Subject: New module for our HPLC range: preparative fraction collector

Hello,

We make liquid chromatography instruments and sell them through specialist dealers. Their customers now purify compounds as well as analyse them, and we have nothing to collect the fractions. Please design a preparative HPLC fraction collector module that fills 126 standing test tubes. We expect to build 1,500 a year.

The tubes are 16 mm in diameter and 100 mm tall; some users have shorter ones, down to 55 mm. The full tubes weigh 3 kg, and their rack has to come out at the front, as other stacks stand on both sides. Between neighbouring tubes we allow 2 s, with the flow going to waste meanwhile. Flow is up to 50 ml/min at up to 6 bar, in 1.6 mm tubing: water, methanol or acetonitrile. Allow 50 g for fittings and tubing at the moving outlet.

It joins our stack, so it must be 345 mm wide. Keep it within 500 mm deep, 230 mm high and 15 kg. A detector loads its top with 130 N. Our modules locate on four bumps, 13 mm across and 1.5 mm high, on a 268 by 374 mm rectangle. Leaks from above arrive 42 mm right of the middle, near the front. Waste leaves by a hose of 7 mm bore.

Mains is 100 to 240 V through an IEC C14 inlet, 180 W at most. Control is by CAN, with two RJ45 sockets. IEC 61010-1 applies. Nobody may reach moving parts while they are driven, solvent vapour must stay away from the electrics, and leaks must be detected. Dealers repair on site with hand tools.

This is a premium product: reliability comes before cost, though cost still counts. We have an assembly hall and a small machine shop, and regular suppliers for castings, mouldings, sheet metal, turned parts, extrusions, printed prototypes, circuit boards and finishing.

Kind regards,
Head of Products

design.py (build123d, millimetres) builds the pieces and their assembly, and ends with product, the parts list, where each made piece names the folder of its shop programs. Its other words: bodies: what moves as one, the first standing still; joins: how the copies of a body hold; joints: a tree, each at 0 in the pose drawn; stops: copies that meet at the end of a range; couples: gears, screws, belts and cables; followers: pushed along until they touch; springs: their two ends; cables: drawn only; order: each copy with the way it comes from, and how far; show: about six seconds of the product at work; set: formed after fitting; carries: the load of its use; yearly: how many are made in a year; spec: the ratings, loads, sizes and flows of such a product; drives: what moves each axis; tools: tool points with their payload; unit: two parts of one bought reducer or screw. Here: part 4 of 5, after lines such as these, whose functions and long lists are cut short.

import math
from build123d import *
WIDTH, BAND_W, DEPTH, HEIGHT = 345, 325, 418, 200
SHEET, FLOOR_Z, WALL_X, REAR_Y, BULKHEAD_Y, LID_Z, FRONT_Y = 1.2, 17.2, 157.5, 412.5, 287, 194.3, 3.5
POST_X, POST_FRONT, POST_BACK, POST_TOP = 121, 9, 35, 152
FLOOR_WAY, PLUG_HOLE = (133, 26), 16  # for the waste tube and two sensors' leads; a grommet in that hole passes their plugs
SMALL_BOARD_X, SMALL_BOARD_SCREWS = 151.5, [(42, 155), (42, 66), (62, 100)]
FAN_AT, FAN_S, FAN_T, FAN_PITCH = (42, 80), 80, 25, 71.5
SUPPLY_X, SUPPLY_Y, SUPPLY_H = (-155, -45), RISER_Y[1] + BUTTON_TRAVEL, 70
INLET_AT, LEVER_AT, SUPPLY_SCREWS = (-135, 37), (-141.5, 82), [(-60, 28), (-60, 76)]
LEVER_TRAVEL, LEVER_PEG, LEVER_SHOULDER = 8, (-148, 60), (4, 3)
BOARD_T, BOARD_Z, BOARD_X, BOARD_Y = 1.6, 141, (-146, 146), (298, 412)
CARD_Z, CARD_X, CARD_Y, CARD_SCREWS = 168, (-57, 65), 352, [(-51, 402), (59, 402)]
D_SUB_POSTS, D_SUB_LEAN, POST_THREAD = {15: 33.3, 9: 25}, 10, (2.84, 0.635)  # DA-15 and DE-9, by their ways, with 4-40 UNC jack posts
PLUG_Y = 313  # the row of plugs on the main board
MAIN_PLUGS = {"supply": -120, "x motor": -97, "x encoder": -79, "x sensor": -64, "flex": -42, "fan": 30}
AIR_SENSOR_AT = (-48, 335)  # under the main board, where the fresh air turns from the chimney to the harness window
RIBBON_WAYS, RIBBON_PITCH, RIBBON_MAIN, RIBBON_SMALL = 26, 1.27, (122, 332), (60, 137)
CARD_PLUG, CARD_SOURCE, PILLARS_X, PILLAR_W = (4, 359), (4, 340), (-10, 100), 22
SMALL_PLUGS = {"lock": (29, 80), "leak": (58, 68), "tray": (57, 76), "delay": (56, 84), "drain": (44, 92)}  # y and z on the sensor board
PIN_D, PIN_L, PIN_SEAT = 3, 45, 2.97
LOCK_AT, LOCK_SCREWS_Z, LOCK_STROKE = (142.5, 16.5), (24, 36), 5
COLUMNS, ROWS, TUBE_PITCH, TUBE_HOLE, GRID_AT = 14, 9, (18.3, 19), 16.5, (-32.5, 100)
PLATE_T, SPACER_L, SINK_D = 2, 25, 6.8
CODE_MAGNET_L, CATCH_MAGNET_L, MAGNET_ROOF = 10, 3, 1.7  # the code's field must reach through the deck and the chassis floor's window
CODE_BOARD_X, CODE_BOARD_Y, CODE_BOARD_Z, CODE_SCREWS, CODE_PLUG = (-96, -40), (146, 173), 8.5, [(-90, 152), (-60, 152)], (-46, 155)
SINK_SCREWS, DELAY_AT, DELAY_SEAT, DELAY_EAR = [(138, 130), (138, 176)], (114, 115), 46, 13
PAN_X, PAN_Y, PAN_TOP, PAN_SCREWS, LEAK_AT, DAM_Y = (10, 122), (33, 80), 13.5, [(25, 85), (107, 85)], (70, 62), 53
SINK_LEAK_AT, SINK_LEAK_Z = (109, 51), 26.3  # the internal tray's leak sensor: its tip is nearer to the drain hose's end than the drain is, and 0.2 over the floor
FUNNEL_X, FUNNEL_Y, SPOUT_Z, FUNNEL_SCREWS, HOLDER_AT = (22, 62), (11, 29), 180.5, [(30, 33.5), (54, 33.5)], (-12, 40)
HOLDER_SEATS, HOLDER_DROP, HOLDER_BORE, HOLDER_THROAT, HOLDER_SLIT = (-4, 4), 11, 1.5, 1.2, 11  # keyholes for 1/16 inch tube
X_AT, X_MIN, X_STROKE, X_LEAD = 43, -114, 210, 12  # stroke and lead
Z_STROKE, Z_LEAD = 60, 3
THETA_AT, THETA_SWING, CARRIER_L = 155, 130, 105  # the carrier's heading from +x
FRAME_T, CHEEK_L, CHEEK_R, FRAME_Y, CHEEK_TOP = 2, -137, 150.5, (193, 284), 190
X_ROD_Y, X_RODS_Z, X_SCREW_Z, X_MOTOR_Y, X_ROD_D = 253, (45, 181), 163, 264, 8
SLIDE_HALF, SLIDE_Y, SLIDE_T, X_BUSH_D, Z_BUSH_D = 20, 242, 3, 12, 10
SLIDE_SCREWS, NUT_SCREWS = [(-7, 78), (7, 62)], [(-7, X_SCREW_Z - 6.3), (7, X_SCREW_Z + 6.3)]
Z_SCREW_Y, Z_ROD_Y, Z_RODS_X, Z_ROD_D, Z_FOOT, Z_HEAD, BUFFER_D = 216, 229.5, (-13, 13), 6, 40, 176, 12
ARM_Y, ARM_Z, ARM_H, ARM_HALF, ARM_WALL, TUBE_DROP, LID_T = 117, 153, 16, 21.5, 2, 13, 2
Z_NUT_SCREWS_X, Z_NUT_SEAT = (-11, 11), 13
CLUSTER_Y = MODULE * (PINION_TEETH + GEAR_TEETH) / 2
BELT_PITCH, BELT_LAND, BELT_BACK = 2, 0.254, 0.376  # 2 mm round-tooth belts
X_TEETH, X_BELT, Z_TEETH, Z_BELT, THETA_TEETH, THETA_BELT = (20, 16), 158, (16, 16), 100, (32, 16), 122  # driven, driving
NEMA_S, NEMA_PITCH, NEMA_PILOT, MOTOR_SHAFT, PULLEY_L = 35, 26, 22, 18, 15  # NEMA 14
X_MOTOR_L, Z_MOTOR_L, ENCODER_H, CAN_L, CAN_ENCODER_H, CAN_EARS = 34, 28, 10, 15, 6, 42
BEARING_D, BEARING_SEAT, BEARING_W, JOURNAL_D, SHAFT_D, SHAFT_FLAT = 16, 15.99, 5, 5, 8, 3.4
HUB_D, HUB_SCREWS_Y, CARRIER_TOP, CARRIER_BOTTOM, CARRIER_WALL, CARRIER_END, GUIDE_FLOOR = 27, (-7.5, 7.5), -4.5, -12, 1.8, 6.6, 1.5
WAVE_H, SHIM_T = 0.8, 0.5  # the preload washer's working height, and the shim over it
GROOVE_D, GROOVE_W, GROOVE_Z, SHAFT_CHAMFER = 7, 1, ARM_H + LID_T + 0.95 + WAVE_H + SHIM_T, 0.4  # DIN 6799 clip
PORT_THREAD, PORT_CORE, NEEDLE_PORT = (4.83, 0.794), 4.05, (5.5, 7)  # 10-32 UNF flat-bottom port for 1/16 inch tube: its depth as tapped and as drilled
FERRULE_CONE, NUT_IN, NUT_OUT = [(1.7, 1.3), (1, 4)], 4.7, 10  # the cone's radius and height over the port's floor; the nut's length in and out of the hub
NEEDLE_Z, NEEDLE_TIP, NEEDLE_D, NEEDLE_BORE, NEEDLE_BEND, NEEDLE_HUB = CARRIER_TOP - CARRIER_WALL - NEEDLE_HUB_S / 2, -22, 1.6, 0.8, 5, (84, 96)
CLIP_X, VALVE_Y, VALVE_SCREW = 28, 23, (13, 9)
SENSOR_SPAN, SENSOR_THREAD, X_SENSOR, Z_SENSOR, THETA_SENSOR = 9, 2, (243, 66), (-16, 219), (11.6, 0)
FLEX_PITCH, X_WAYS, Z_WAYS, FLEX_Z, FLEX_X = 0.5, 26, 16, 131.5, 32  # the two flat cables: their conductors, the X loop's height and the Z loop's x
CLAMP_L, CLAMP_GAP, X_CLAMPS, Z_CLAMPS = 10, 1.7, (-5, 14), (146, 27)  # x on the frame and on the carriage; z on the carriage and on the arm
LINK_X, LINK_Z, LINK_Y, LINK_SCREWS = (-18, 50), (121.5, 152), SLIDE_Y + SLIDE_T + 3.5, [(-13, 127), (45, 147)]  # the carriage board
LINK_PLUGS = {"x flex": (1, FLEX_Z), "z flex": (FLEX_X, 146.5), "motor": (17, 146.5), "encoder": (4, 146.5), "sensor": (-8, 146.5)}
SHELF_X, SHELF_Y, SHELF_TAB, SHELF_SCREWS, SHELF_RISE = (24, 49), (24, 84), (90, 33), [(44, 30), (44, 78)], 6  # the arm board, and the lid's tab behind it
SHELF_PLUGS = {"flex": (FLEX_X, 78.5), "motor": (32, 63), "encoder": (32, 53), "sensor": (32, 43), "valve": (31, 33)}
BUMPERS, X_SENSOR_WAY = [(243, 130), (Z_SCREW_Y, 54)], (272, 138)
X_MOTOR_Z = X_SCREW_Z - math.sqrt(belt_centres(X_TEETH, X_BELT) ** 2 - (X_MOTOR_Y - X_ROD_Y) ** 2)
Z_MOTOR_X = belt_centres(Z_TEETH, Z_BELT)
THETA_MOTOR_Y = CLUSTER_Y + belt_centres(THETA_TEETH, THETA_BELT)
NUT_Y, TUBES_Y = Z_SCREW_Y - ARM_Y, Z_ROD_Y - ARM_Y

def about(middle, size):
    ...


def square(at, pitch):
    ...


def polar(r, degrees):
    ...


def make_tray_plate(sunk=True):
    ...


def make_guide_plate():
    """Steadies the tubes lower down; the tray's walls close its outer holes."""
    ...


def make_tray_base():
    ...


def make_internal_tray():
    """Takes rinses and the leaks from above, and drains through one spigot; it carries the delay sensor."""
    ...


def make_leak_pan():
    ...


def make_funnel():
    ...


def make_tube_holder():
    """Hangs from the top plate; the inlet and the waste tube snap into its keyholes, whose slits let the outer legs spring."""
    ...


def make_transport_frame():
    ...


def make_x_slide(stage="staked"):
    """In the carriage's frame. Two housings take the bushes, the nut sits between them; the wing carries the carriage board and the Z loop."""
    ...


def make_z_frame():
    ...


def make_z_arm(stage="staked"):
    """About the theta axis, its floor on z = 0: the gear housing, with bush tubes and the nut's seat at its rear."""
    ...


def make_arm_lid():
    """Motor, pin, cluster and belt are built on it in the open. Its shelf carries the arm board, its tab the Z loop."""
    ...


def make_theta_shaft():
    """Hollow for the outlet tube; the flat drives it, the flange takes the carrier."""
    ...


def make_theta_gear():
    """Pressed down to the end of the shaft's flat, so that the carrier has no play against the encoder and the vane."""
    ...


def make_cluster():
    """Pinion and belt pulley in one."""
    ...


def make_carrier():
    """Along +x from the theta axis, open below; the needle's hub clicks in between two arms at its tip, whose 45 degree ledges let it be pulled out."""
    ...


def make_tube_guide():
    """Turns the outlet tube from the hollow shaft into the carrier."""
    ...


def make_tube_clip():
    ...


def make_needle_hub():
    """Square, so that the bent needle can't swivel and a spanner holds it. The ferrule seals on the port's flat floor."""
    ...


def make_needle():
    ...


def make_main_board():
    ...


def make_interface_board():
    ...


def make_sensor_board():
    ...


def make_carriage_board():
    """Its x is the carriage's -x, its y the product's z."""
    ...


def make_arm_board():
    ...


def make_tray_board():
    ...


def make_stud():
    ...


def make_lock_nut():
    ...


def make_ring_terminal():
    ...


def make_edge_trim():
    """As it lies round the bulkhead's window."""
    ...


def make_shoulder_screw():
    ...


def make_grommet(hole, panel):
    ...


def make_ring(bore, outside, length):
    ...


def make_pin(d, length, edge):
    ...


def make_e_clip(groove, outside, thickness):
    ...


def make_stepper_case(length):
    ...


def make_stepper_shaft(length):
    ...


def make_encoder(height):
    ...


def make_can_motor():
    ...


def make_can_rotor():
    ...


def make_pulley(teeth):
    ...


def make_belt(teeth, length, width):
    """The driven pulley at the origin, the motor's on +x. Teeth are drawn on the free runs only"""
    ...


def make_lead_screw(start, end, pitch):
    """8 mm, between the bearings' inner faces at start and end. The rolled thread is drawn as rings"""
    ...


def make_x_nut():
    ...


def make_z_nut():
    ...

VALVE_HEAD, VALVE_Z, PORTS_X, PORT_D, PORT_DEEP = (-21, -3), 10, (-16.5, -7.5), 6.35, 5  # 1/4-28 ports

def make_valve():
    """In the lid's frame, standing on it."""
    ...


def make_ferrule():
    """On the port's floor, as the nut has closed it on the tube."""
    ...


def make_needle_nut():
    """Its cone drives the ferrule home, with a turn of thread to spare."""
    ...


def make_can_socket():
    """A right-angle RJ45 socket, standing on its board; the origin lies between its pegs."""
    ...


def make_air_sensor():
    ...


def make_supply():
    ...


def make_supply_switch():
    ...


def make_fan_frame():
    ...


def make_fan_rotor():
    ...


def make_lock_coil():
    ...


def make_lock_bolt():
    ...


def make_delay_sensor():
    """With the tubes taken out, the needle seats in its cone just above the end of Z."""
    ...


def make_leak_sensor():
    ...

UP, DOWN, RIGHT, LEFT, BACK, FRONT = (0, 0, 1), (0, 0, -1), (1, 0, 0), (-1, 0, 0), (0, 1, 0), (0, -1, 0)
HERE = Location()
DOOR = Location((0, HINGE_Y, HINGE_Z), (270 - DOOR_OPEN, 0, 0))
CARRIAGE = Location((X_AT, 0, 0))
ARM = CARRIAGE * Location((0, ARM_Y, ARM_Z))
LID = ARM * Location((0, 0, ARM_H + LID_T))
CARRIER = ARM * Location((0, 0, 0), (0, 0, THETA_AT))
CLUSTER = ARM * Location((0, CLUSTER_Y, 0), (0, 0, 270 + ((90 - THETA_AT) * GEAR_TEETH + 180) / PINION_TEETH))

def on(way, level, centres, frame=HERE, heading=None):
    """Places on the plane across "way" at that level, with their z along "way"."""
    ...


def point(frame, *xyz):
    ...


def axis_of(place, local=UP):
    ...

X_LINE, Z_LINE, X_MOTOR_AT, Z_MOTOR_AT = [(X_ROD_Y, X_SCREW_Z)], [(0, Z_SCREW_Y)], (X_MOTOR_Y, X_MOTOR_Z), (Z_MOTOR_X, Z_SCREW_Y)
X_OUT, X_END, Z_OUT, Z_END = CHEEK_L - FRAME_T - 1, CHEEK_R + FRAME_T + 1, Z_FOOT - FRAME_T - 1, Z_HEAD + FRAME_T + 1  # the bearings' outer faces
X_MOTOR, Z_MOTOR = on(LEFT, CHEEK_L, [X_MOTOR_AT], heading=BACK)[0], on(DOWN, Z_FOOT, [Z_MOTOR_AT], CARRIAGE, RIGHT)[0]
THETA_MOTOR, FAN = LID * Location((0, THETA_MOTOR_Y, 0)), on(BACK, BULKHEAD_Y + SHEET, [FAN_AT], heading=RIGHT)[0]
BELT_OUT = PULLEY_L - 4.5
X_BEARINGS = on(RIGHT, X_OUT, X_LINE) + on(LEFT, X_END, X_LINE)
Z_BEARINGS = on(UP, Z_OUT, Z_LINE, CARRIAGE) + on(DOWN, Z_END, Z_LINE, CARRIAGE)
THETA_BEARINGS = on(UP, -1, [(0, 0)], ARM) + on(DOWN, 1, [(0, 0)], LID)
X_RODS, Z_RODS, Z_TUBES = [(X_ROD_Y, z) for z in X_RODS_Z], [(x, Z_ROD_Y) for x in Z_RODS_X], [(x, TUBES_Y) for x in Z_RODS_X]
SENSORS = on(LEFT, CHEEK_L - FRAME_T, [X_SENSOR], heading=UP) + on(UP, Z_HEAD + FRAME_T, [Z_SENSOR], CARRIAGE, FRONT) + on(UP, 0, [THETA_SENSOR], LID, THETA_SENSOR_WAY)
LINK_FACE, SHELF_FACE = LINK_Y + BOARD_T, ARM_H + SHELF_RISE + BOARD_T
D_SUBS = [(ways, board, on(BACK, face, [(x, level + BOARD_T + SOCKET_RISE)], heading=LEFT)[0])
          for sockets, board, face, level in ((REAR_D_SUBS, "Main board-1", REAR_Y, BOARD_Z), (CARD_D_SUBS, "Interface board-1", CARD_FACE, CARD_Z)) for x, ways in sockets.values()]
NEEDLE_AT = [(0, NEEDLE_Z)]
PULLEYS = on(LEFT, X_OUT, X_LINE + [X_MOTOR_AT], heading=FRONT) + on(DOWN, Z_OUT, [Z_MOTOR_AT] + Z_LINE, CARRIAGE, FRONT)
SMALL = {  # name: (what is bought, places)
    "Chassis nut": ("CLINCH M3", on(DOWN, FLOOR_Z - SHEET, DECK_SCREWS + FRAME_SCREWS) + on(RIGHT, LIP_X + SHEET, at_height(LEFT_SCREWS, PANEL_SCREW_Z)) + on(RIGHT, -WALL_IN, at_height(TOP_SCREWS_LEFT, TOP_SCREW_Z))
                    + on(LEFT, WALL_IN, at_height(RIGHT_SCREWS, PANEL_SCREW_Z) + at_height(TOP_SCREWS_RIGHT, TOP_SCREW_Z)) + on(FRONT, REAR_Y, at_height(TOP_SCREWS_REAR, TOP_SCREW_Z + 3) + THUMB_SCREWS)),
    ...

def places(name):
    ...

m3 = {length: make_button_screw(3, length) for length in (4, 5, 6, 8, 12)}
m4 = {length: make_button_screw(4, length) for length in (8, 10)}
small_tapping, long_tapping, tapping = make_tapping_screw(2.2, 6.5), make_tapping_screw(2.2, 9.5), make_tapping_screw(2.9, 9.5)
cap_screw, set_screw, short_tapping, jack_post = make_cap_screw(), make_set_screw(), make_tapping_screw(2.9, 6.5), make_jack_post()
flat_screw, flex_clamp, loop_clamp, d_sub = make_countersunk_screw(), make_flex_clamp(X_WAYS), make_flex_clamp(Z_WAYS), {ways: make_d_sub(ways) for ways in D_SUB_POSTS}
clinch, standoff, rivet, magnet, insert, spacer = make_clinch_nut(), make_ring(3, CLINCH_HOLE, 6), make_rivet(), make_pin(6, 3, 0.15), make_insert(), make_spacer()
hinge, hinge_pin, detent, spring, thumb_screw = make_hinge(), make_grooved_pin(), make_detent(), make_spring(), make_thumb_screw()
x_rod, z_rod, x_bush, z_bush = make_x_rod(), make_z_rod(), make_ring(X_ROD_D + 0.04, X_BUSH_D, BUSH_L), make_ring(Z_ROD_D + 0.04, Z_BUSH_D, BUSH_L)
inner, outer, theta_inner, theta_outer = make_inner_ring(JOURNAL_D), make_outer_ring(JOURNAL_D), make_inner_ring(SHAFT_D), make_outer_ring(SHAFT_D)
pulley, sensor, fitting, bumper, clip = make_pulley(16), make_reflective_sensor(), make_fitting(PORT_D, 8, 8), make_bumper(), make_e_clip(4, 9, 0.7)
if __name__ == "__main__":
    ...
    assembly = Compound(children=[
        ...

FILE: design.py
        HERE * make_tray_plate(),  # Tray plate-1
        HERE * make_guide_plate(),  # Guide plate-1
        HERE * make_tray_base(),  # Tray base-1
        HERE * make_internal_tray(),  # Internal tray-1
        HERE * make_leak_pan(),  # Leak pan-1
        HERE * make_funnel(),  # Funnel-1
        Location((*HOLDER_AT, LID_Z)) * make_tube_holder(),  # Tube holder-1
        HERE * make_transport_frame(),  # Transport frame-1
        *[place * x_rod for place in on(RIGHT, CHEEK_L, X_RODS)],  # X rod
        CARRIAGE * make_x_slide(),  # X slide-1
        CARRIAGE * make_z_frame(),  # Z frame-1
        *[place * z_rod for place in on(UP, Z_FOOT, Z_RODS, CARRIAGE)],  # Z rod
        ARM * make_z_arm(),  # Z arm-1
        ARM * make_arm_lid(),  # Arm lid-1
        CLUSTER * make_cluster(),  # Cluster-1
        CARRIER * make_theta_shaft(),  # Theta shaft-1
        CARRIER * make_theta_gear(),  # Theta gear-1
        CARRIER * make_carrier(),  # Needle carrier-1
        CARRIER * make_tube_guide(),  # Tube guide-1
        CARRIER * Location((CLIP_X, 0, CARRIER_BOTTOM)) * make_tube_clip(),  # Tube clip-1
        on(RIGHT, NEEDLE_HUB[0], NEEDLE_AT, CARRIER, BACK)[0] * make_needle_hub(),  # Needle hub-1
        CARRIER * make_needle(),  # Needle-1
        Location((0, 0, BOARD_Z)) * make_main_board(),  # Main board-1
        Location((0, 0, CARD_Z)) * make_interface_board(),  # Interface board-1
        on(LEFT, SMALL_BOARD_X, [(0, 0)], heading=FRONT)[0] * make_sensor_board(),  # Sensor board-1
        on(BACK, LINK_Y, [(0, 0)], CARRIAGE, LEFT)[0] * make_carriage_board(),  # Carriage board-1
        ARM * Location((0, 0, ARM_H + SHELF_RISE)) * make_arm_board(),  # Arm board-1
        Location((0, 0, CODE_BOARD_Z)) * make_tray_board(),  # Tray board-1
        HERE * make_supply(),  # Supply-1
        HERE * make_supply_switch(),  # Supply switch-1
        FAN * make_fan_frame(),  # Fan frame-1
        FAN * make_fan_rotor(),  # Fan rotor-1
        HERE * make_lock_coil(),  # Lock coil-1
        Location((*LOCK_AT, 0)) * make_lock_bolt(),  # Lock bolt-1
        Location((*DELAY_AT, DELAY_SEAT)) * make_delay_sensor(),  # Delay sensor-1
        *[Location((*at, z)) * make_leak_sensor() for at, z in ((LEAK_AT, 10), (SINK_LEAK_AT, SINK_LEAK_Z))],  # Leak sensor
        on(DOWN, BOARD_Z, [AIR_SENSOR_AT])[0] * make_air_sensor(),  # Air sensor-1
        *[place * sensor for place in SENSORS],  # Reference sensor
        X_MOTOR * make_stepper_case(X_MOTOR_L),  # X motor-1
        X_MOTOR * make_stepper_shaft(X_MOTOR_L),  # X motor shaft-1
        X_MOTOR * Location((0, 0, -X_MOTOR_L), (180, 0, 180)) * make_encoder(ENCODER_H),  # X encoder-1
        Z_MOTOR * make_stepper_case(Z_MOTOR_L),  # Z motor-1
        Z_MOTOR * make_stepper_shaft(Z_MOTOR_L),  # Z motor shaft-1
        Z_MOTOR * Location((0, 0, -Z_MOTOR_L), (180, 0, 0)) * make_encoder(ENCODER_H),  # Z encoder-1
        THETA_MOTOR * make_can_motor(),  # Theta motor-1
        THETA_MOTOR * make_can_rotor(),  # Theta rotor-1
        THETA_MOTOR * Location((0, 0, CAN_L), (0, 0, -90)) * make_encoder(CAN_ENCODER_H),  # Theta encoder-1
        on(RIGHT, 0, X_LINE)[0] * make_lead_screw(X_OUT + BEARING_W, X_END - BEARING_W, 3),  # X lead screw-1
        CARRIAGE * make_x_nut(),  # X nut-1
        on(UP, 0, Z_LINE, CARRIAGE)[0] * make_lead_screw(Z_OUT + BEARING_W, Z_END - BEARING_W, 1.5),  # Z lead screw-1
        ARM * Location((0, NUT_Y, Z_NUT_SEAT)) * make_z_nut(),  # Z nut-1
        PULLEYS[0] * make_pulley(X_TEETH[0]),  # X screw pulley-1
        *[place * pulley for place in PULLEYS[1:]],  # Pulley
        on(LEFT, X_OUT - BELT_OUT, X_LINE, heading=(0, X_MOTOR_Y - X_ROD_Y, X_MOTOR_Z - X_SCREW_Z))[0] * make_belt(X_TEETH, X_BELT, 6),  # X belt-1
        on(UP, Z_OUT - BELT_OUT, Z_LINE, CARRIAGE, RIGHT)[0] * make_belt(Z_TEETH, Z_BELT, 6),  # Z belt-1
        on(UP, 12.8, [(0, CLUSTER_Y)], ARM, BACK)[0] * make_belt(THETA_TEETH, THETA_BELT, 4),  # Theta belt-1
        *[place * inner for place in X_BEARINGS + Z_BEARINGS],  # Screw bearing inner
        *[place * outer for place in X_BEARINGS + Z_BEARINGS],  # Screw bearing outer
        *[place * theta_inner for place in THETA_BEARINGS],  # Theta bearing inner
        *[place * theta_outer for place in THETA_BEARINGS],  # Theta bearing outer
        LID * Location((0, 0, 1)) * make_ring(8.2, 12, WAVE_H),  # Wave washer-1
        LID * Location((0, 0, 1 + WAVE_H)) * make_ring(8.05, 14, SHIM_T),  # Theta shim-1
        CARRIER * Location((0, 0, GROOVE_Z + 0.05)) * make_e_clip(GROOVE_D, 14, 0.9),  # Theta clip-1
        ARM * Location((0, CLUSTER_Y, 0)) * make_pin(PIN_D, 18, 0.3),  # Cluster pin-1
        on(UP, Z_FOOT, Z_RODS[:1], CARRIAGE)[0] * make_ring(Z_ROD_D - 0.08, BUFFER_D, ARM_Z - TUBE_DROP - Z_STROKE - Z_FOOT),  # Lower buffer-1
        on(DOWN, Z_HEAD, Z_RODS[:1], CARRIAGE)[0] * make_ring(Z_ROD_D - 0.08, BUFFER_D, Z_HEAD - ARM_Z - ARM_H),  # Upper buffer-1
        LID * make_valve(),  # Diverter valve-1
        on(LEFT, NEEDLE_HUB[0], NEEDLE_AT, CARRIER)[0] * make_needle_nut(),  # Needle nut-1
        on(LEFT, NEEDLE_HUB[0] + NEEDLE_PORT[1], NEEDLE_AT, CARRIER)[0] * make_ferrule(),  # Ferrule-1
        *[place * d_sub[15] for place in places("Socket 15")],  # Socket 15
        *[place * d_sub[9] for place in places("Socket 9")],  # Socket 9
        *[place * make_can_socket() for place in places("CAN socket")],  # CAN socket
        *[place * jack_post for place in places("Jack post")],  # Jack post
        *[place * clinch for place in places("Stay nut")],  # Stay nut
        *[place * m3[6] for place in places("Stay screw")],  # Stay screw
        *[place * m3[4] for place in places("Bearing screw")],  # Bearing screw
        *[place * magnet for place in places("Tray magnet")],  # Tray magnet
        *[place * make_pin(6, CODE_MAGNET_L, 0.15) for place in places("Code magnet")],  # Code magnet
        *[place * short_tapping for place in places("Tray board screw")],  # Tray board screw
        *[place * short_tapping for place in places("Carriage board screw")],  # Carriage board screw
        *[place * standoff for place in places("Arm standoff")],  # Arm standoff
        *[place * m3[6] for place in places("Arm board screw")],  # Arm board screw
        *[place * clinch for place in places("Chassis nut")],  # Chassis nut
        *[place * clinch for place in places("Card nut")],  # Card nut
        *[place * standoff for place in places("Standoff")],  # Standoff
        *[place * rivet for place in places("Rivet")],  # Rivet
        *[place * tapping for place in places("Base screw")],  # Base screw
        *[place * small_tapping for place in places("Pan screw")],  # Pan screw
        *[place * small_tapping for place in places("Sink sensor screw")],  # Sink sensor screw
        *[place * m4[10] for place in places("Fan screw")],  # Fan screw
        *[place * m3[5] for place in places("Lock screw")],  # Lock screw
        *[place * m3[6] for place in places("Supply screw")],  # Supply screw
        places("Lever screw")[0] * make_shoulder_screw(),  # Lever screw-1
        *[place * m3[5] for place in places("Card screw")],  # Card screw
        *[place * thumb_screw for place in places("Thumb screw")],  # Thumb screw
        *[place * m3[6] for place in places("Board screw")],  # Board screw
        *[place * m3[6] for place in places("Deck screw")],  # Deck screw

        *[place * tapping for place in places("Sink screw")],  # Sink screw
        *[place * m3[6] for place in places("Frame screw")],  # Frame screw
        *[place * m3[5] for place in places("Top screw")],  # Top screw
        *[place * small_tapping for place in places("Funnel screw")],  # Funnel screw
        *[place * m3[6] for place in places("Panel screw")],  # Panel screw
        *[place * long_tapping for place in places("Latch screw")],  # Latch screw
        *[place * tapping for place in places("Hinge screw")],  # Hinge screw
        *[place * hinge_pin for place in places("Hinge pin")],  # Hinge pin
        *[place * small_tapping for place in places("Door screw")],  # Door screw
        *[place * magnet for place in places("Door magnet")],  # Door magnet
        *[place * magnet for place in places("Side magnet")],  # Side magnet
        *[place * insert for place in places("Tray insert")],  # Tray insert
        *[place * spacer for place in places("Tray spacer")],  # Tray spacer
        *[place * flat_screw for place in places("Plate screw")],  # Plate screw
        *[place * m4[8] for place in places("X rod screw")],  # X rod screw
        *[place * m3[5] for place in places("X motor screw")],  # X motor screw
        *[place * x_bush for place in places("X bush")],  # X bush
        *[place * bumper for place in places("Bumper")],  # Bumper
        *[place * clip for place in places("Screw clip")],  # Screw clip
        *[place * tapping for place in places("Slide screw")],  # Slide screw
        *[place * m3[12] for place in places("X nut screw")],  # X nut screw
        *[place * m3[8] for place in places("Z rod screw")],  # Z rod screw
        *[place * m3[5] for place in places("Z motor screw")],  # Z motor screw
        *[place * z_bush for place in places("Z bush")],  # Z bush
        *[place * tapping for place in places("Z nut screw")],  # Z nut screw
        *[place * tapping for place in places("Lid screw")],  # Lid screw
        *[place * m3[5] for place in places("Theta motor screw")],  # Theta motor screw
        *[place * clinch for place in places("Lid nut")],  # Lid nut
        *[place * m3[5] for place in places("Valve screw")],  # Valve screw
        *[place * cap_screw for place in places("Sensor screw")],  # Sensor screw
        *[place * fitting for place in places("Valve fitting")],  # Valve fitting
        *[place * m3[12] for place in places("Carrier screw")],  # Carrier screw
        *[place * small_tapping for place in places("Clip screw")],  # Clip screw
        *[place * set_screw for place in places("Pulley screw")],  # Pulley screw
        places("Frame grommet")[0] * make_grommet(PLUG_HOLE, FRAME_T),  # Frame grommet-1
        places("Floor grommet")[0] * make_grommet(PLUG_HOLE, SHEET),  # Floor grommet-1
        places("Tube grommet")[0] * make_grommet(10, SHEET),  # Tube grommet-1
        HERE * make_edge_trim(),  # Edge trim-1
        *[place * flex_clamp for place in places("Flex clamp")],  # Flex clamp
        *[place * loop_clamp for place in places("Loop clamp")],  # Loop clamp
        places("Delay screw")[0] * tapping,  # Delay screw-1
        places("Earth stud")[0] * make_stud(),  # Earth stud-1
        places("Earth washer")[0] * make_ring(4.3, 8, 0.8),  # Earth washer-1
        places("Earth terminal")[0] * make_ring_terminal(),  # Earth terminal-1
        places("Earth nut")[0] * make_lock_nut(),  # Earth nut-1
    ])


# ---- The product
WHITE, DARK, SMOKE, COVER, GALVANISED, STAINLESS = "#e9e9ee plastic", "#4b4f57 plastic", "#1e252b tinted plastic", "PC-ABS V0", "galvanised steel DX51D", "stainless steel 304"
MADE = {
    "Base": (COVER, WHITE), "Top cover": (COVER, WHITE), "Right panel": (COVER, WHITE), "Left frame": (COVER, WHITE), "Side door": (COVER, WHITE), "Side window": ("PC", SMOKE),
    "Power button": (COVER, WHITE), "Switch rod": ("acrylic", "clear"), "Light pipe": ("acrylic", "clear"), "Safety lever": ("acetal (POM)", "light grey plastic"),
    "Chassis": ("galvanised steel S250GD", "zinc steel"), "Top plate": ("galvanised steel S250GD", "zinc steel"), "Bulkhead": (GALVANISED, "zinc steel"), "Post": (STAINLESS, "stainless steel"),
    "Cable guard": (STAINLESS, "stainless steel"), "Slot cover": (GALVANISED, "zinc steel"), "Lower foam": ("foam", "dark grey foam"), "Upper foam": ("foam", "dark grey foam"),
    "Door shell": (COVER, WHITE), "Door frame": (COVER, WHITE), "Front window": ("PC", "#667886 tinted plastic"), "Hinge": ("PA6-GF30", "black plastic"), "Detent": ("acetal (POM)", WHITE),
    "Detent spring": ("spring steel", "steel"), "Latch": ("acetal (POM)", DARK), "Latch housing": (COVER, DARK), "Latch spring": ("spring steel", "steel"),
    "Tray": ("PP-GF30", DARK), "Tray plate": ("aluminium 5052-H32", "aluminium"),
    "Guide plate": ("aluminium 5052-H32", "aluminium"), "Tray base": ("PP", "black plastic"), "Internal tray": ("PP", DARK), "Leak pan": ("PP", WHITE), "Funnel": ("PP", WHITE),
    "Tube holder": ("PP", "black plastic"), "Transport frame": (GALVANISED, "zinc steel"), "X rod": ("hardened shaft steel", "ground steel"), "X slide": ("PBT-GF30", "dark grey plastic"),
    "Z frame": (GALVANISED, "zinc steel"), "Z rod": ("hardened shaft steel", "ground steel"), "Z arm": ("PBT-GF30", "grey plastic"), "Arm lid": (GALVANISED, "zinc steel"),
    "Cluster": ("PA6", "#e8e2cf plastic"), "Theta shaft": ("stainless steel 303", "stainless steel"), "Theta gear": ("acetal (POM)", "white plastic"), "Needle carrier": ("PBT-GF30", "#9a9c9c plastic"),
    "Tube guide": ("acetal (POM)", "black plastic"), "Tube clip": ("acetal (POM)", "#1f4fc0 plastic"), "Needle hub": ("stainless steel 316", "stainless steel"), "Needle": ("stainless steel 316", "stainless steel"),
    "Main board": ("FR4", "green"), "Interface board": ("FR4", "green"), "Sensor board": ("FR4", "green"),
    "Carriage board": ("FR4", "green"), "Arm board": ("FR4", "green"), "Tray board": ("FR4", "green"),
}


def thread(d, pitch, start, way, depth, male=False):
    return {"male": male, "d": d, "pitch": pitch, "from": list(start), "to": [a + depth * b for a, b in zip(start, way)]}


def unit(name, material, finish, grams, threads=(), **more):
    return {"bought": name, "material": material, "finish": finish, "grams": grams, **({"threads": list(threads)} if threads else {}), **more}


def copies(*names):
    return [f"{name}-{k + 1}" for name in names for k in range(len(places(name)))]


def numbered(name, *numbers):
    return [f"{name}-{k}" for k in numbers]


def put(names, way=None, travel=30, **more):
    return {"put": [names] if isinstance(names, str) else names, **({"from": list(way), "travel": travel} if way else {}), **more}


def fit(*names, only=None, travel=15):
    """Small parts go in along their own axes."""
    ways = {}
    for name in names:
        for k, place in enumerate(places(name), 1):
            if only is None or k in only:
                ways.setdefault(tuple(axis_of(place)), []).append(f"{name}-{k}")
    return [put(group, way, travel) for way, group in ways.items()]


def group(name, *steps):
    return {"group": name, "steps": list(steps)}


def bearing(kind, k, way):
    return put([f"{kind} bearing inner-{k}", f"{kind} bearing outer-{k}"], way, 30)


def hinge_joint(name, parent, at, axis, **more):
    return {"name": name, "type": "hinge", "on": parent, "moves": name, "at": list(at), "axis": list(axis), **more}


def slide_joint(name, parent, moves, at, axis, span, **more):
    return {"name": name, "type": "slide", "on": parent, "moves": moves, "at": list(at), "axis": list(axis), "range": list(span), **more}


def serve(column, row):
    """X and theta that bring the needle over a tube."""
    x, y = (c + (k - (n + 1) / 2) * p for c, k, n, p in zip(GRID_AT, (column, row), (COLUMNS, ROWS), TUBE_PITCH))
    swing = math.copysign(math.acos((ARM_Y - y) / CARRIER_L), x - X_MIN - X_STROKE / 2)
    return {"x": round(x - CARRIER_L * math.sin(swing) - X_AT, 1), "theta": round(270 + math.degrees(swing) - THETA_AT, 1)}


X_MOTOR_NAME = "NEMA 14 stepper motor 35 x 34, 1 A, 0.18 N m, with optical encoder 500 lines"
Z_MOTOR_NAME = "NEMA 14 stepper motor 35 x 28, 0.8 A, 0.12 N m, with optical encoder 500 lines"
THETA_MOTOR_NAME = "tin-can stepper motor 35 x 15, 0.5 A, 0.05 N m, with 16-tooth pulley and optical encoder 200 lines"
X_SCREW_NAME, Z_SCREW_NAME = "rolled lead screw 8 x 12 with preloaded acetal nut, ends machined", "rolled lead screw Tr8 x 3 with flanged acetal nut, ends machined"
SUPPLY_NAME = "enclosed power supply 100-240 V AC to 24 V DC 160 W, with fused C14 inlet, earthed case and lit push switch"
FAN_NAME, LOCK_NAME = "axial fan with potted brushless motor, 80 x 80 x 25, 24 V 2 W, 64 m3/h", "push solenoid 24 V 3 W with return spring, stroke 5"
NEMA_THREADS = [thread(3, 0.5, (x, y, 0), DOWN, 4) for x, y in square((0, 0), NEMA_PITCH)]
PULLEY_THREAD = [thread(3, 0.5, (JOURNAL_D / 2 + 4, 0, 3), LEFT, 4)]
A2, NEAR_DRIPS = {"material": STAINLESS, "finish": "stainless steel"}, ("Valve screw", "Carrier screw", "Clip screw", "Delay screw", "Sink screw", "Deck screw", "Pan screw", "Sink sensor screw", "Plate screw")
BOUGHT = {
    "Supply": unit(SUPPLY_NAME, "steel", "zinc steel", 1500, [thread(3, 0.5, (x, REAR_Y, z), FRONT, 7) for x, z in [LEVER_AT, *SUPPLY_SCREWS]]),
    "Supply switch": unit(SUPPLY_NAME, "PC", "black plastic", 1),
    "Fan frame": unit(FAN_NAME, "PBT-GF30", "black plastic", 60, [thread(4, 0.7, (x, y, 0), UP, FAN_T) for x, y in square((0, 0), FAN_PITCH)]),
    "Fan rotor": unit(FAN_NAME, "PBT-GF30", "black plastic", 25),
    "Lock coil": unit(LOCK_NAME, "steel", "zinc steel", 14, [thread(3, 0.5, (LOCK_AT[0], POST_FRONT + SHEET, z), BACK, 4.5) for z in LOCK_SCREWS_Z]),
    "Lock bolt": unit(LOCK_NAME, "steel", "steel", 1.2),
    "Delay sensor": unit("flow-through optical sensor, 654 nm LED and photodiode, 5 V", "stainless steel 316", "stainless steel", 18),
    "Leak sensor": unit("leak sensor, self-heated thermistor, 5 V", "PP", "black plastic", 1),
    "Air sensor": unit("air-flow sensor, self-heated thermistor with reference, 5 V, for soldering", "PC", "black plastic", 0.5),
    "Reference sensor": unit("reflective optical sensor 5 V", "PC", "black plastic", 0.5),
    "X motor": unit(X_MOTOR_NAME, "steel", "black paint", 166, NEMA_THREADS), "X motor shaft": unit(X_MOTOR_NAME, "steel", "ground steel", 8), "X encoder": unit(X_MOTOR_NAME, "PC", "black plastic", 9),
    "Z motor": unit(Z_MOTOR_NAME, "steel", "black paint", 125, NEMA_THREADS), "Z motor shaft": unit(Z_MOTOR_NAME, "steel", "ground steel", 7), "Z encoder": unit(Z_MOTOR_NAME, "PC", "black plastic", 9),
    "Theta motor": unit(THETA_MOTOR_NAME, "steel", "zinc steel", 72), "Theta rotor": unit(THETA_MOTOR_NAME, "aluminium", "aluminium", 6), "Theta encoder": unit(THETA_MOTOR_NAME, "PC", "black plastic", 7),
    "X lead screw": unit(X_SCREW_NAME, "stainless steel 303", "stainless steel", 98),
    "X nut": unit(X_SCREW_NAME, "acetal (POM)", "black plastic", 8, [thread(3, 0.5, (x, SLIDE_Y + SLIDE_T, z), BACK, 8) for x, z in NUT_SCREWS]),
    "Z lead screw": unit(Z_SCREW_NAME, "stainless steel 303", "stainless steel", 52), "Z nut": unit(Z_SCREW_NAME, "acetal (POM)", "black plastic", 3),
    "X screw pulley": unit("timing pulley 2 mm pitch, 20 teeth, 6 mm belt, bore 5", "aluminium", "aluminium", 5, PULLEY_THREAD),
    "Pulley": unit("timing pulley 2 mm pitch, 16 teeth, 6 mm belt, bore 5", "aluminium", "aluminium", 4, PULLEY_THREAD),
    **{f"{axis} belt": unit(f"timing belt round-tooth 2 mm, {width} wide, endless, {length} long, {length // BELT_PITCH} teeth", "rubber", "black rubber", 1, flexible=True)
       for axis, width, length in (("X", 6, X_BELT), ("Z", 6, Z_BELT), ("Theta", 4, THETA_BELT))},
    **{f"Screw bearing {ring}": unit("flanged ball bearing F625ZZ, 5 x 16 x 5", "bearing steel 100Cr6", "steel", grams) for ring, grams in (("inner", 1), ("outer", 4))},
    **{f"Theta bearing {ring}": unit("stainless flanged ball bearing SF688ZZ, 8 x 16 x 5", "stainless steel 440C", "stainless steel", grams) for ring, grams in (("inner", 1), ("outer", 3))},
    # The wave washer bears on the inner ring alone: the fixed ring's face begins at a diameter of 14. It is drawn as a ring of its working height
    "Wave washer": unit("bearing preload wave washer 8.2 x 12 x 0.12, 1.2 high free, 12 N at 0.8", "stainless spring steel 301", "stainless steel", 0.06),
    "Theta shim": unit("shim ring 8 x 14 x 0.5, stainless, DIN 988", STAINLESS, "stainless steel", 0.4), "Theta clip": {"bought": "DIN6799 7", **A2}, "Cluster pin": {"bought": f"ISO2338 {PIN_D}x18"},
    "Lower buffer": unit("polyurethane buffer sleeve 6 x 12 x 40", "TPU", "black rubber", 4), "Upper buffer": unit("polyurethane buffer sleeve 6 x 12 x 7", "TPU", "black rubber", 0.7),
    "Diverter valve": unit("3/2 solenoid diverter valve, open to waste without power, PEEK and FFKM, 24 V 2.5 W, 6 bar, 15 microlitres, ports 1/4-28", "PEEK", "#b9a88a plastic", 48,
                           [thread(PORT_D, 0.907, (x, VALVE_Y - 9, VALVE_Z), BACK, PORT_DEEP) for x in PORTS_X] + [thread(PORT_D, 0.907, (VALVE_HEAD[0], VALVE_Y + 2, VALVE_Z), RIGHT, PORT_DEEP)]),
    "Needle nut": unit("PEEK flangeless nut 10-32 for 1.6 mm tube", "PEEK", "#b9a88a plastic", 0.4, [thread(*PORT_THREAD, (0, 0, 3), DOWN, 3 + NUT_IN, True)]),
    "Ferrule": unit("ETFE flangeless ferrule for 1.6 mm tube in a 10-32 flat-bottom port", "ETFE", "#1f4fc0 plastic", 0.04),
    **{name: {"bought": what, **(A2 if name in NEAR_DRIPS else {})} for name, (what, _) in SMALL.items()},
    **{name: unit(SMALL[name][0], "rubber", "black rubber", 0.4) for name in ("Frame grommet", "Floor grommet", "Tube grommet")},
    **{f"Socket {ways}": unit(SMALL[f"Socket {ways}"][0], "PBT-GF30", "nickel", ways - 2, [thread(*POST_THREAD, (x, 0, 0), DOWN, 5.5) for x in about(0, apart)]) for ways, apart in D_SUB_POSTS.items()},
    "CAN socket": unit(SMALL["CAN socket"][0], "PBT-GF30", "black plastic", 3),
    "Jack post": unit(SMALL["Jack post"][0], "brass C360", "nickel", 0.8, [thread(*POST_THREAD, (0, 0, 0), DOWN, 5, True)]),
    "Lever screw": unit(SMALL["Lever screw"][0], "steel", "zinc steel", 1.4, [thread(3, 0.5, (0, 0, -LEVER_SHOULDER[1]), DOWN, 6, True)]),
    "Edge trim": unit("rubber edge trim for 1.2 mm sheet, 180 long", "rubber", "black rubber", 2), **{name: unit(SMALL[name][0], "PA6", "black plastic", 0.4) for name in ("Flex clamp", "Loop clamp")},
    "Hinge pin": unit(SMALL["Hinge pin"][0], "steel", "steel", 2.5),
    "Earth washer": unit(SMALL["Earth washer"][0], "spring steel", "zinc steel", 0.2), "Earth terminal": unit(SMALL["Earth terminal"][0], "copper, tinned", "tin", 1.2),
    "Thumb screw": unit(SMALL["Thumb screw"][0], "steel", "blackened steel", 2.5, [thread(3, 0.5, (0, 0, 0), DOWN, 6, True)]),
    "Tray spacer": unit(SMALL["Tray spacer"][0], "brass C360", "nickel", 5, [thread(3, 0.5, (0, 0, 0), DOWN, 6, True), thread(3, 0.5, (0, 0, SPACER_L), DOWN, 7)]),
    "X bush": unit(SMALL["X bush"][0], "sintered bronze", "bronze", 4.2), "Z bush": unit(SMALL["Z bush"][0], "sintered bronze", "bronze", 3.4),
    "Valve fitting": unit(SMALL["Valve fitting"][0], "PEEK", "#b9a88a plastic", 0.6, [thread(PORT_D, 0.907, (0, 0, 0), DOWN, PORT_DEEP, True)]),
}

BODIES = {
    "frame": ["Base-1"],
    "door": ["Door shell-1", "Door frame-1", "Front window-1", *numbered("Detent spring", 1, 2), *copies("Door screw", "Door magnet")],
    "left detent": ["Detent-1"], "right detent": ["Detent-2"],
    "tray": ["Tray-1", "Tray plate-1", "Guide plate-1", *copies("Tray insert", "Tray spacer", "Plate screw", "Tray magnet", "Code magnet")], "safety lever": ["Safety lever-1"],
    "button": ["Power button-1", "Switch rod-1"], "switch": ["Supply switch-1"], "latch": ["Latch-1"], "bolt": ["Lock bolt-1"], "fan": ["Fan rotor-1"],
    "x screw": ["X lead screw-1", "X screw pulley-1", "Pulley screw-1", "Screw clip-1", *numbered("Screw bearing inner", 1, 2)], "x rotor": ["X motor shaft-1", "Pulley-1", "Pulley screw-2"],
    "carriage": ["X slide-1", "Z frame-1", "X nut-1", "Z motor-1", "Z encoder-1", "Z belt-1", "Lower buffer-1", "Upper buffer-1", "Reference sensor-2", "Sensor screw-2", "Flex clamp-2", *numbered("Z rod", 1, 2),
                 "Carriage board-1", "Loop clamp-1", *numbered("Screw bearing outer", 3, 4), *copies("Carriage board screw", "X bush", "Slide screw", "X nut screw", "Z rod screw", "Z motor screw")],
    "z screw": ["Z lead screw-1", "Pulley-3", "Pulley screw-4", "Screw clip-2", *numbered("Screw bearing inner", 3, 4)], "z rotor": ["Z motor shaft-1", "Pulley-2", "Pulley screw-3"],
    "arm": ["Z arm-1", "Arm lid-1", "Z nut-1", "Theta motor-1", "Theta encoder-1", "Theta belt-1", "Cluster pin-1", "Diverter valve-1", "Reference sensor-3", "Sensor screw-3", "Loop clamp-2",
            "Arm board-1", *numbered("Theta bearing outer", 1, 2), *copies("Arm standoff", "Arm board screw", "Z bush", "Z nut screw", "Lid nut", "Lid screw", "Theta motor screw", "Valve screw", "Valve fitting")],
    "cluster": ["Cluster-1"], "theta rotor": ["Theta rotor-1"],
    "carrier": ["Theta shaft-1", "Theta gear-1", "Needle carrier-1", "Tube guide-1", "Tube clip-1", "Needle hub-1", "Needle-1", "Needle nut-1", "Ferrule-1", "Wave washer-1", "Theta shim-1", "Theta clip-1",
                *numbered("Theta bearing inner", 1, 2), *copies("Carrier screw", "Clip screw")],
}

PRESSED = [
    *((nut, "Chassis-1") for nut in copies("Chassis nut", "Standoff", "Earth stud")), *((nut, "Slot cover-1") for nut in copies("Card nut")), *((nut, "Arm lid-1") for nut in copies("Lid nut", "Arm standoff")),
    ("Stay nut-1", "Bulkhead-1"), *((magnet, "Tray-1") for magnet in copies("Tray magnet", "Code magnet")),
    *((part, "Tray-1") for part in copies("Tray insert")),  # knurled, and pressed in hot
    *((part, "X slide-1") for part in copies("X bush")), *((part, "Z arm-1") for part in copies("Z bush")),
    # The bearings' seats only centre them: their flanges, and the shafts' shoulders, clips and pulleys, hold them along the axis.
    *zip(numbered("Screw bearing outer", 1, 2, 3, 4), ["Transport frame-1"] * 2 + ["Z frame-1"] * 2), *zip(numbered("Screw bearing inner", 1, 2, 3, 4), ["X lead screw-1"] * 2 + ["Z lead screw-1"] * 2),
    *zip(numbered("Theta bearing outer", 1, 2), ["Z arm-1", "Arm lid-1"]), ("Theta bearing inner-1", "Theta shaft-1"), *zip(copies("Hinge pin"), numbered("Hinge", 1, 2)),
    ("Theta gear-1", "Theta shaft-1"), ("Cluster pin-1", "Arm lid-1"), ("Lower buffer-1", "Z rod-1"), ("Upper buffer-1", "Z rod-1"),
]
GLUED = [*((part, "Side door-1") for part in [*copies("Side magnet"), "Side window-1"]), ("Door magnet-1", "Door frame-1"), ("Power button-1", "Switch rod-1"),
         *((part, "Transport frame-1") for part in copies("Bumper")), *zip(copies("Flex clamp", "Loop clamp"), ("Transport frame-1", "Carriage board-1", "X slide-1", "Arm lid-1"))]
SOLDERED = list(zip(copies(*(f"Socket {n}" for n in D_SUB_POSTS)), (board for n in D_SUB_POSTS for ways, board, _ in D_SUBS if ways == n))) + [(socket, "Main board-1") for socket in copies("CAN socket")]
DOOR_IN, DOOR_ALONG = axis_of(DOOR), axis_of(DOOR, BACK)

ORDER = [
    put("Base-1"), put("Switch rod-1", UP), put("Power button-1", FRONT), put("Leak pan-1", UP), put("Leak sensor-1", UP), *fit("Pan screw"), put("Tray board-1", UP), *fit("Tray board screw"),
    group("post", put("Post-1"), put(["Lock coil-1", "Lock bolt-1"], BACK), *fit("Lock screw")),
    group("bulkhead", put("Bulkhead-1"), *fit("Stay nut"), put("Edge trim-1", FRONT, 10), put(["Fan frame-1", "Fan rotor-1"], BACK), *fit("Fan screw")),
    group("chassis", put("Chassis-1"), *fit("Chassis nut", "Standoff"), put("Earth stud-1", DOWN), *fit("Floor grommet"), put("@bulkhead", UP, 200), put("@post", FRONT, 50), put("Cable guard-1", LEFT), *fit("Rivet")),
    put("@chassis", UP, 50), *fit("Base screw"),
    put(["Supply-1", "Supply switch-1"], path=[[0, 0, 20], [3, -2, 0], [0, 0, 170]]), *fit("Supply screw"),
    *fit("Earth washer"), *fit("Earth terminal"), *fit("Earth nut"),
    group("main board", put("Main board-1"), put([socket for socket, board in SOLDERED if board == "Main board-1"], UP, 10), put("Air sensor-1", DOWN, 10)),
    put("Lower foam-1", UP, 190), put("@main board", path=[[0, 0, 0.5], [0, -7.5, 0], [0, 0, 60]]), *fit("Jack post", only=range(1, 7)),
    put("Tray base-1", path=[[0, 0, 25], [-36, 0, 0], [0, 0, 170]]), *fit("Deck screw"),
    group("sink", put("Internal tray-1"), put("Leak sensor-2", UP), *fit("Sink sensor screw"), put("Delay sensor-1", UP), *fit("Delay screw")), put("@sink", path=[[0, 0, 25], [-42, 0, 0], [0, 0, 160]]), *fit("Sink screw"),
    put("Sensor board-1", path=[[0, 5, 0], [-14, 0, 0], [0, 0, 140]]), *fit("Board screw"),
    # The theta belt is hung on its motor's pulley, the cluster is slid into it, and the motor is drawn back and screwed tight, all in view.
    group("lid", put("Arm lid-1"), *fit("Lid nut"), put(copies("Arm standoff"), DOWN, 15), put("Cluster pin-1", DOWN), bearing("Theta", 2, UP),
          put(["Theta motor-1", "Theta rotor-1", "Theta encoder-1"], UP), put("Theta belt-1", DOWN), put("Cluster-1", DOWN), *fit("Theta motor screw"),
          put("Arm board-1", UP), *fit("Arm board screw"), *fit("Loop clamp", only=[2])),
    group("needle", put("Needle hub-1"), put("Needle-1", axis_of(CARRIER, RIGHT), 10), put("Ferrule-1", axis_of(CARRIER, LEFT), 10), put("Needle nut-1", axis_of(CARRIER, LEFT), 10)),
    group("arm", put("Z arm-1"), *fit("Z bush"), bearing("Theta", 1, DOWN), put("Theta shaft-1", DOWN), put("Theta gear-1", UP), put("@lid", UP), *fit("Lid screw"),
          put("Wave washer-1", UP), put("Theta shim-1", UP), put("Theta clip-1", axis_of(CARRIER, LEFT), 12), put("Reference sensor-3", UP), *fit("Sensor screw", only=[3]),
          put("Needle carrier-1", DOWN), put("Tube guide-1", DOWN), put("Tube clip-1", DOWN), *fit("Carrier screw", "Clip screw"), put("@needle", DOWN),
          put("Diverter valve-1", UP), *fit("Valve screw", "Valve fitting"), put("Z nut-1", UP), *fit("Z nut screw")),
    # The X and Z belts go onto their loose pulleys, and these onto both shafts at once; the motor is then drawn back and screwed tight.
    group("z belt", put(numbered("Pulley", 2, 3)), put("Z belt-1", DOWN)), group("x belt", put(["X screw pulley-1", "Pulley-1"]), put("X belt-1", LEFT)),
    group("carriage", put("X slide-1"), *fit("X bush"), *fit("Loop clamp", only=[1]), put("Carriage board-1", BACK), *fit("Carriage board screw"), *fit("Flex clamp", only=[2]),
          put("Z frame-1", FRONT), put("X nut-1", BACK), *fit("Slide screw", "X nut screw"), put("@arm", FRONT, 50), put(["Lower buffer-1", "Upper buffer-1"], LEFT),
          put(numbered("Z rod", 1, 2), UP, 150), *fit("Z rod screw"),
          put("Z lead screw-1", UP, 170), bearing("Screw", 3, DOWN), bearing("Screw", 4, UP), put("Screw clip-2", axis_of(places("Screw clip")[1], LEFT), 8),
          put(["Z motor-1", "Z motor shaft-1", "Z encoder-1"], path=[[0, 0, 20], [40, 0, 0]]), put("@z belt", DOWN), *fit("Pulley screw", only=[3, 4]), *fit("Z motor screw"),
          put("Reference sensor-2", UP), *fit("Sensor screw", only=[2])),
    group("transport", put("Transport frame-1"), *fit("Frame grommet"), *fit("Flex clamp", only=[1]), put("Bumper-1", RIGHT), put("Bumper-2", LEFT), put(["X motor-1", "X motor shaft-1", "X encoder-1"], path=[[25, 0, 0], [0, 0, 110]]),
          put("@carriage", UP, 190), put(numbered("X rod", 1, 2), RIGHT, 300), *fit("X rod screw"),
          put("X lead screw-1", RIGHT, 320), bearing("Screw", 1, LEFT), *fit("Bearing screw"), bearing("Screw", 2, RIGHT), put("Screw clip-1", axis_of(places("Screw clip")[0], LEFT), 8),
          put("@x belt", LEFT), *fit("Pulley screw", only=[1, 2]), *fit("X motor screw"),
          put("Reference sensor-1", LEFT), *fit("Sensor screw", only=[1])),
    put("@transport", UP, 190), *fit("Frame screw", "Stay screw"),
    # All leads are plugged into the main board from above, before the upper foam covers it.
    put("Upper foam-1", UP, 60),
    group("card board", put("Interface board-1"), put([socket for socket, board in SOLDERED if board == "Interface board-1"], UP, 10)),
    group("card", put("Slot cover-1"), *fit("Card nut"), put("@card board", FRONT), *fit("Jack post", only=range(7, 11)), *fit("Card screw")), put("@card", BACK, 80), *fit("Thumb screw"),
    *(group(f"hinge {k}", put(f"Hinge-{k}"), *fit("Hinge pin", only=[k], travel=50)) for k in (1, 2)),
    group("door", put("Door shell-1"), put("Front window-1", axis_of(DOOR, DOWN), 20), put(numbered("Detent spring", 1, 2), DOOR_IN), put(numbered("Detent", 1, 2), DOOR_IN),
          put("@hinge 1", DOOR_IN), put("@hinge 2", DOOR_IN), put("Door frame-1", DOOR_IN), *fit("Door screw", "Door magnet")),
    group("roof", put("Top plate-1"), *fit("Tube grommet"), put("Light pipe-1", BACK, 10), put(["Funnel-1", "Tube holder-1"], DOWN), *fit("Funnel screw"), put("@door", FRONT), *fit("Hinge screw")),
    put("@roof", UP, 190), *fit("Top screw"), put("Safety lever-1", BACK), *fit("Lever screw"),
    group("right panel", put("Right panel-1"), put("Latch-1", LEFT), put("Latch spring-1", LEFT), put("Latch housing-1", LEFT), *fit("Latch screw")),
    put("@right panel", RIGHT), put("Left frame-1", LEFT), *fit("Panel screw"), put("Top cover-1", UP, 25),
    group("side door", put("Side door-1"), put("Side window-1", LEFT), *fit("Side magnet")), put("@side door", LEFT, 40),
    group("tray", put("Tray-1"), *fit("Tray insert", "Tray magnet", "Code magnet"), put("Guide plate-1", UP), *fit("Tray spacer"), put("Tray plate-1", UP), *fit("Plate screw")), put("@tray", FRONT, 210),
]


def run(body, frame, *stops):
    """Points of a cable on one body, each with its heading, given in that frame."""
    return [[body, point(frame, *at), axis_of(frame, way)] for at, way in stops]


def cable(d, finish, *runs):
    return {"d": d, "finish": finish, "through": [stop for stops in runs for stop in stops]}


def to_plug(x):
    """Over the main board's front edge and down into a plug."""
    return run("frame", HERE, ((x, PLUG_Y - 10, HARNESS_TOP), BACK), ((x, PLUG_Y, HARNESS_TOP - 10), DOWN), ((x, PLUG_Y, BOARD_Z + BOARD_T), DOWN))


def to_small_plug(name, aside=0):
    """Up beside the sensor board and into a plug."""
    y, z = SMALL_PLUGS[name][0] + aside, SMALL_PLUGS[name][1]
    return run("frame", HERE, ((136, y, z - 6), UP), ((142, y, z), RIGHT), ((SMALL_BOARD_X - BOARD_T, y, z), RIGHT))


def across(ways):
    """A flat cable is drawn as round strands, one for two conductors: how far each lies off its middle."""
    return [(k - (ways / 2 - 1) / 2) * 2 * FLEX_PITCH for k in range(ways // 2)]


def x_flex(shift):
    """From the carriage board through the loop that rolls along the frame's rear wall; folded once, its upper edge to the left, it rises to the harness window and the main board."""
    x, z, near, far = MAIN_PLUGS["flex"] - shift, FLEX_Z + shift, LINK_FACE + CLAMP_GAP, FRAME_Y[1] - FRAME_T - CLAMP_GAP
    bend = (far - near) / 2
    return cable(1, AMBER, run("carriage", CARRIAGE, *(((u, near, z), RIGHT) for u in (LINK_PLUGS["x flex"][0] + 3, X_CLAMPS[1] + CLAMP_L))),
                 run("frame", HERE, ((FLEX_LOOP, near, z), RIGHT), ((FLEX_LOOP + bend, near + bend, z), BACK), ((FLEX_LOOP, far, z), LEFT), ((x + 4, far, z), LEFT), ((x, far, z + 4), UP), ((x, far, 148), UP),
                     ((x, 286, 154), BACK), ((x, 291, 154), BACK), ((x, PLUG_Y - 8, BOARD_Z + BOARD_T + 1), BACK), ((x, PLUG_Y - 3, BOARD_Z + BOARD_T + 1), BACK)))


def z_flex(shift):
    """From the arm board over the lid's tab, through the hanging loop, and over the slide's wing to the carriage board. It bends across its thickness only."""
    x, (tab, high), top = FLEX_X + shift, SHELF_TAB, LINK_Z[1]
    near, far = ARM_Y + tab + CLAMP_GAP, SLIDE_Y - CLAMP_GAP
    return cable(1, AMBER, run("arm", ARM, ((x, SHELF_PLUGS["flex"][1] + 3, SHELF_FACE + 1), BACK), ((x, tab - 4.5, SHELF_FACE + 4.5), UP), ((x, tab - 4.5, high), UP), ((x, tab - 1.4, high + 3.1), BACK),
                               ((x, tab + CLAMP_GAP, high), DOWN), ((x, tab + CLAMP_GAP, Z_CLAMPS[1] - CLAMP_L / 2), DOWN)),
                 run("carriage", CARRIAGE, ((x, near, Z_LOOP), DOWN), ((x, (near + far) / 2, Z_LOOP - (far - near) / 2), BACK), ((x, far, Z_LOOP), UP), ((x, far, top), UP), ((x, far + 3.5, top + 3.5), BACK),
                     ((x, LINK_FACE - 2.5, top + 3.5), BACK), ((x, LINK_FACE + 1, top), DOWN), ((x, LINK_FACE + 1, LINK_PLUGS["z flex"][1] + 3), DOWN)))


def to_link(name, d, x, *stops):
    """Over the slide's wing at x, and from behind into a plug of the carriage board."""
    u, z = LINK_PLUGS[name]
    return cable(d, LEAD, run("carriage", CARRIAGE, *stops, ((x, SLIDE_Y + 3, LINK_Z[1] + 3), BACK), ((x, LINK_FACE + 6, LINK_Z[1] + 2), BACK), (((x + u) / 2, LINK_FACE + 13, z + 3), LEFT), ((u, LINK_FACE + 7, z), FRONT), ((u, LINK_FACE, z), FRONT)))


def to_shelf(name, d, colour, *stops, aside=0):
    """Down into a plug of the arm board."""
    x, y = SHELF_PLUGS[name]
    return cable(d, colour, run("arm", ARM, *stops, ((x + aside, y, SHELF_FACE + 8), DOWN), ((x + aside, y, SHELF_FACE), DOWN)))


def ribbon_core(k):
    """Along the right wall; folded once, its upper edge to the rear, it rises and drops into the main board's header."""
    z, y = (c + (k - (RIBBON_WAYS - 1) / 2) * RIBBON_PITCH for c in (RIBBON_SMALL[1], RIBBON_MAIN[1]))
    return cable(RIBBON_PITCH, "#1c4fb4 plastic", run("frame", HERE, ((SMALL_BOARD_X - BOARD_T, RIBBON_SMALL[0], z), LEFT), ((143, RIBBON_SMALL[0] + 6, z), BACK), ((154.4, 100, z), BACK), ((154.4, 292, z), BACK),
                 ((151, y, z + 16), UP), ((139, y, z + 26), LEFT), ((RIBBON_MAIN[0], y, 150), DOWN), ((RIBBON_MAIN[0], y, BOARD_Z + BOARD_T), DOWN)))


def bow(slot):
    """The level bow that gives a tube its slack for the whole of X and Z, and its way into that slot of the holder."""
    (x, y), z = HOLDER_AT, LID_Z - HOLDER_DROP
    return ((x - 35, y + 50 - slot / 2, z), LEFT), ((x - 55 + slot / 2, y + 34, z), FRONT), ((x - 25, y + 18 + slot / 2, z), RIGHT), ((x + slot, y + 3, z), FRONT)


def coil(k):
    """A quarter turn of the spare inlet tube on the top cover."""
    (x, y), (u, v) = polar(27 - 0.25 * k, 90 * k), polar(1, 90 * k + 90)
    return (x - 55, y + 108, HEIGHT + 1.2 + 0.45 * k), (u, v, 0)


# Rails. Mains 100-240 V AC, 2 A at most, stays inside the supply with its inlet, fuse, switch and earth; a green-yellow lead earths the chassis at a stud of its own.
#   24 V, 6.6 A from the supply (2.7 A drawn): red and black lead to the main board. 5 V, 1 A and 3.3 V, 0.2 A are made there.
# X motor 1 A: driver U3, its own lead; X encoder and X reference sensor: 5 V and controller inputs, a lead each.
# Z motor 0.8 A: driver U4; theta motor 0.5 A: driver U5; valve 0.1 A: switch Q1; their encoders and sensors: controller inputs.
#   A flat cable of 26 ways loops to the carriage board, where the Z drive plugs in; one of 16 ways loops on to the arm board, for theta and the valve.
#   Both have a pitch of 0.5 and bear 0.5 A a conductor: each end of a coil takes two. They are drawn as round strands
#   The X loop has its contacts on opposite faces, and joins pin 1 to pin 1; the Z loop has them on one face, and joins pin 1 to pin 16.
# Fan 0.1 A: switch Q2, its own lead. Interface board: 5 V and a bus by a short ribbon.
# Door lock 0.13 A: switch on the sensor board; leak sensors, delay sensor, tray board and the front door's Hall sensor: inputs there; all by the blue ribbon.
# Each feed that leaves the main board has a fuse of its own: valve and fan 250 mA, ribbon, the transport's 5 V and the ports' 5 V 500 mA, outlets 1 A. The drivers limit their coils' current.
# There is no stop button and no brake: either door's Hall sensor takes the enable off all three drivers.
# The air-flow sensor does so too, and switches the solenoids off, until the fan has purged the tubes' compartment and whenever the flow fails.
FLEX_LOOP, Z_LOOP, HARNESS_TOP, AMBER, PTFE, LEAD = 106, 139, 159, "#5e3512 plastic", "#e4edf2 plastic", "black rubber"
PAIR = ("red plastic", "black plastic")
CABLES = [
    cable(2.5, "#9bbf30 plastic", run("frame", HERE, ((SUPPLY_X[1], 305, 28), RIGHT), ((-34, 305, 25), RIGHT)), run("frame", places("Earth terminal")[0], ((24, 0, 3), LEFT), ((14, 0, 2.1), LEFT))),
    *(cable(2, colour, run("frame", HERE, ((x, SUPPLY_Y, 70), FRONT), ((x, 293, 80), UP), ((x, 293, HARNESS_TOP - 10), UP)), to_plug(x))
      for x, colour in zip(about(MAIN_PLUGS["supply"], 4), PAIR)),
    cable(3, LEAD, run("frame", HERE, ((-110, 270, X_MOTOR_Z + NEMA_S / 2), UP), ((MAIN_PLUGS["x motor"], 271, 146), UP), ((MAIN_PLUGS["x motor"], 284, HARNESS_TOP), BACK)), to_plug(MAIN_PLUGS["x motor"])),
    cable(2.5, LEAD, run("frame", HERE, ((-98, 266, X_MOTOR_Z + 14.5), UP), ((MAIN_PLUGS["x encoder"], 272, 147), UP), ((MAIN_PLUGS["x encoder"], 284, HARNESS_TOP), BACK)), to_plug(MAIN_PLUGS["x encoder"])),

    cable(1.8, LEAD, run("frame", HERE, ((-141.5, X_SENSOR[0] + 3, X_SENSOR[1]), BACK), ((-144, 279, 90), UP), ((-145, 276, 128), UP), ((-137, *X_SENSOR_WAY), RIGHT), ((-80, 278, 140), RIGHT),
                         ((MAIN_PLUGS["x sensor"], 285, HARNESS_TOP), BACK)), to_plug(MAIN_PLUGS["x sensor"])),
    *(x_flex(shift) for shift in across(X_WAYS)), *(z_flex(shift) for shift in across(Z_WAYS)),
    to_link("motor", 2, 22, ((Z_MOTOR_X - 6, Z_SCREW_Y + NEMA_S / 2, 60), BACK), ((26, 240, 70), UP), ((23, 239, 100), UP), ((23, 239, 148), UP)),
    to_link("encoder", 1.8, 24, ((Z_MOTOR_X, Z_SCREW_Y - 12, Z_FOOT + Z_MOTOR_L + ENCODER_H - 2), UP), ((30, 214, 83), BACK), ((25, 236, 98), UP), ((24.5, 238, 148), UP)),
    to_link("sensor", 1.4, 26, ((Z_SENSOR[0], Z_SENSOR[1] + 3, 181), BACK), ((-16, 230, 182), BACK), ((-8, 236, 181), RIGHT), ((18, 236, 181), RIGHT), ((26, 237, 172), DOWN), ((26, 238, 162), DOWN)),
    to_shelf("motor", 1.8, LEAD, ((17.2, THETA_MOTOR_Y + 3, 27), RIGHT), ((22.5, THETA_MOTOR_Y + 3, 32), UP), ((27, THETA_MOTOR_Y + 3, 37), RIGHT)),
    to_shelf("encoder", 1.6, LEAD, ((17.5, THETA_MOTOR_Y - 5, 35.5), RIGHT), ((26, THETA_MOTOR_Y - 7, 37), RIGHT)),
    to_shelf("sensor", 1.4, LEAD, ((THETA_SENSOR[0] + 2.4, 0, 20.5), RIGHT), ((38, 12, 27), BACK), ((38, 34, 37), BACK)),
    *(to_shelf("valve", 1.1, colour, ((23, VALVE_Y + side, 30), RIGHT), ((28 + side, VALVE_Y + 4, 35.5), BACK), aside=side) for side, colour in zip(about(0, 2), PAIR)),
    *(cable(1.4, colour, run("frame", HERE, *(((x, BULKHEAD_Y + SHEET + 1.2, z), UP) for z in (FAN_AT[1] + FAN_S / 2, BOARD_Z + 2)), ((x, 294, HARNESS_TOP - 6), (0, 1, 1))), to_plug(x))
      for x, colour in zip(about(MAIN_PLUGS["fan"], 1.5), PAIR)),
    cable(1, "light grey plastic", run("frame", HERE, ((*CARD_PLUG, CARD_Z + BOARD_T), UP), ((CARD_PLUG[0], CARD_Y, 182), FRONT), ((CARD_PLUG[0], 316, 172), DOWN), ((CARD_PLUG[0], 330, 163), BACK), ((*CARD_SOURCE, 154), DOWN), ((*CARD_SOURCE, BOARD_Z + BOARD_T), DOWN))),
    *(cable(1.2, colour, run("frame", HERE, ((140 + side, POST_FRONT + SHEET + 13, 34), BACK), ((137, 30 + side, 42), UP)), to_small_plug("lock", side)) for side, colour in zip(about(0, 2), PAIR)),
    cable(1.8, LEAD, run("frame", HERE, ((LEAK_AT[0] + 14, LEAK_AT[1], 11), RIGHT), ((118, 60, 14.7), RIGHT), ((127, 52, 13), FRONT), ((130, 36, 9), FRONT), ((132, 29, 16), UP), ((131, 33, 44), UP), ((134, 50, 54), BACK)), to_small_plug("leak")),
    cable(2.2, LEAD, run("frame", HERE, ((CODE_BOARD_X[1] - 2, CODE_PLUG[1], CODE_BOARD_Z + BOARD_T + 2.4), RIGHT), ((30, 150, 9), RIGHT), ((124, 118, 8), (1, -2, 0)), ((128, 86, 8), FRONT), ((135, 40, 6), FRONT), ((135, 29, 16), UP),
                         ((135, 33, 46), UP), ((137, 46, 60), BACK)), to_small_plug("tray")),
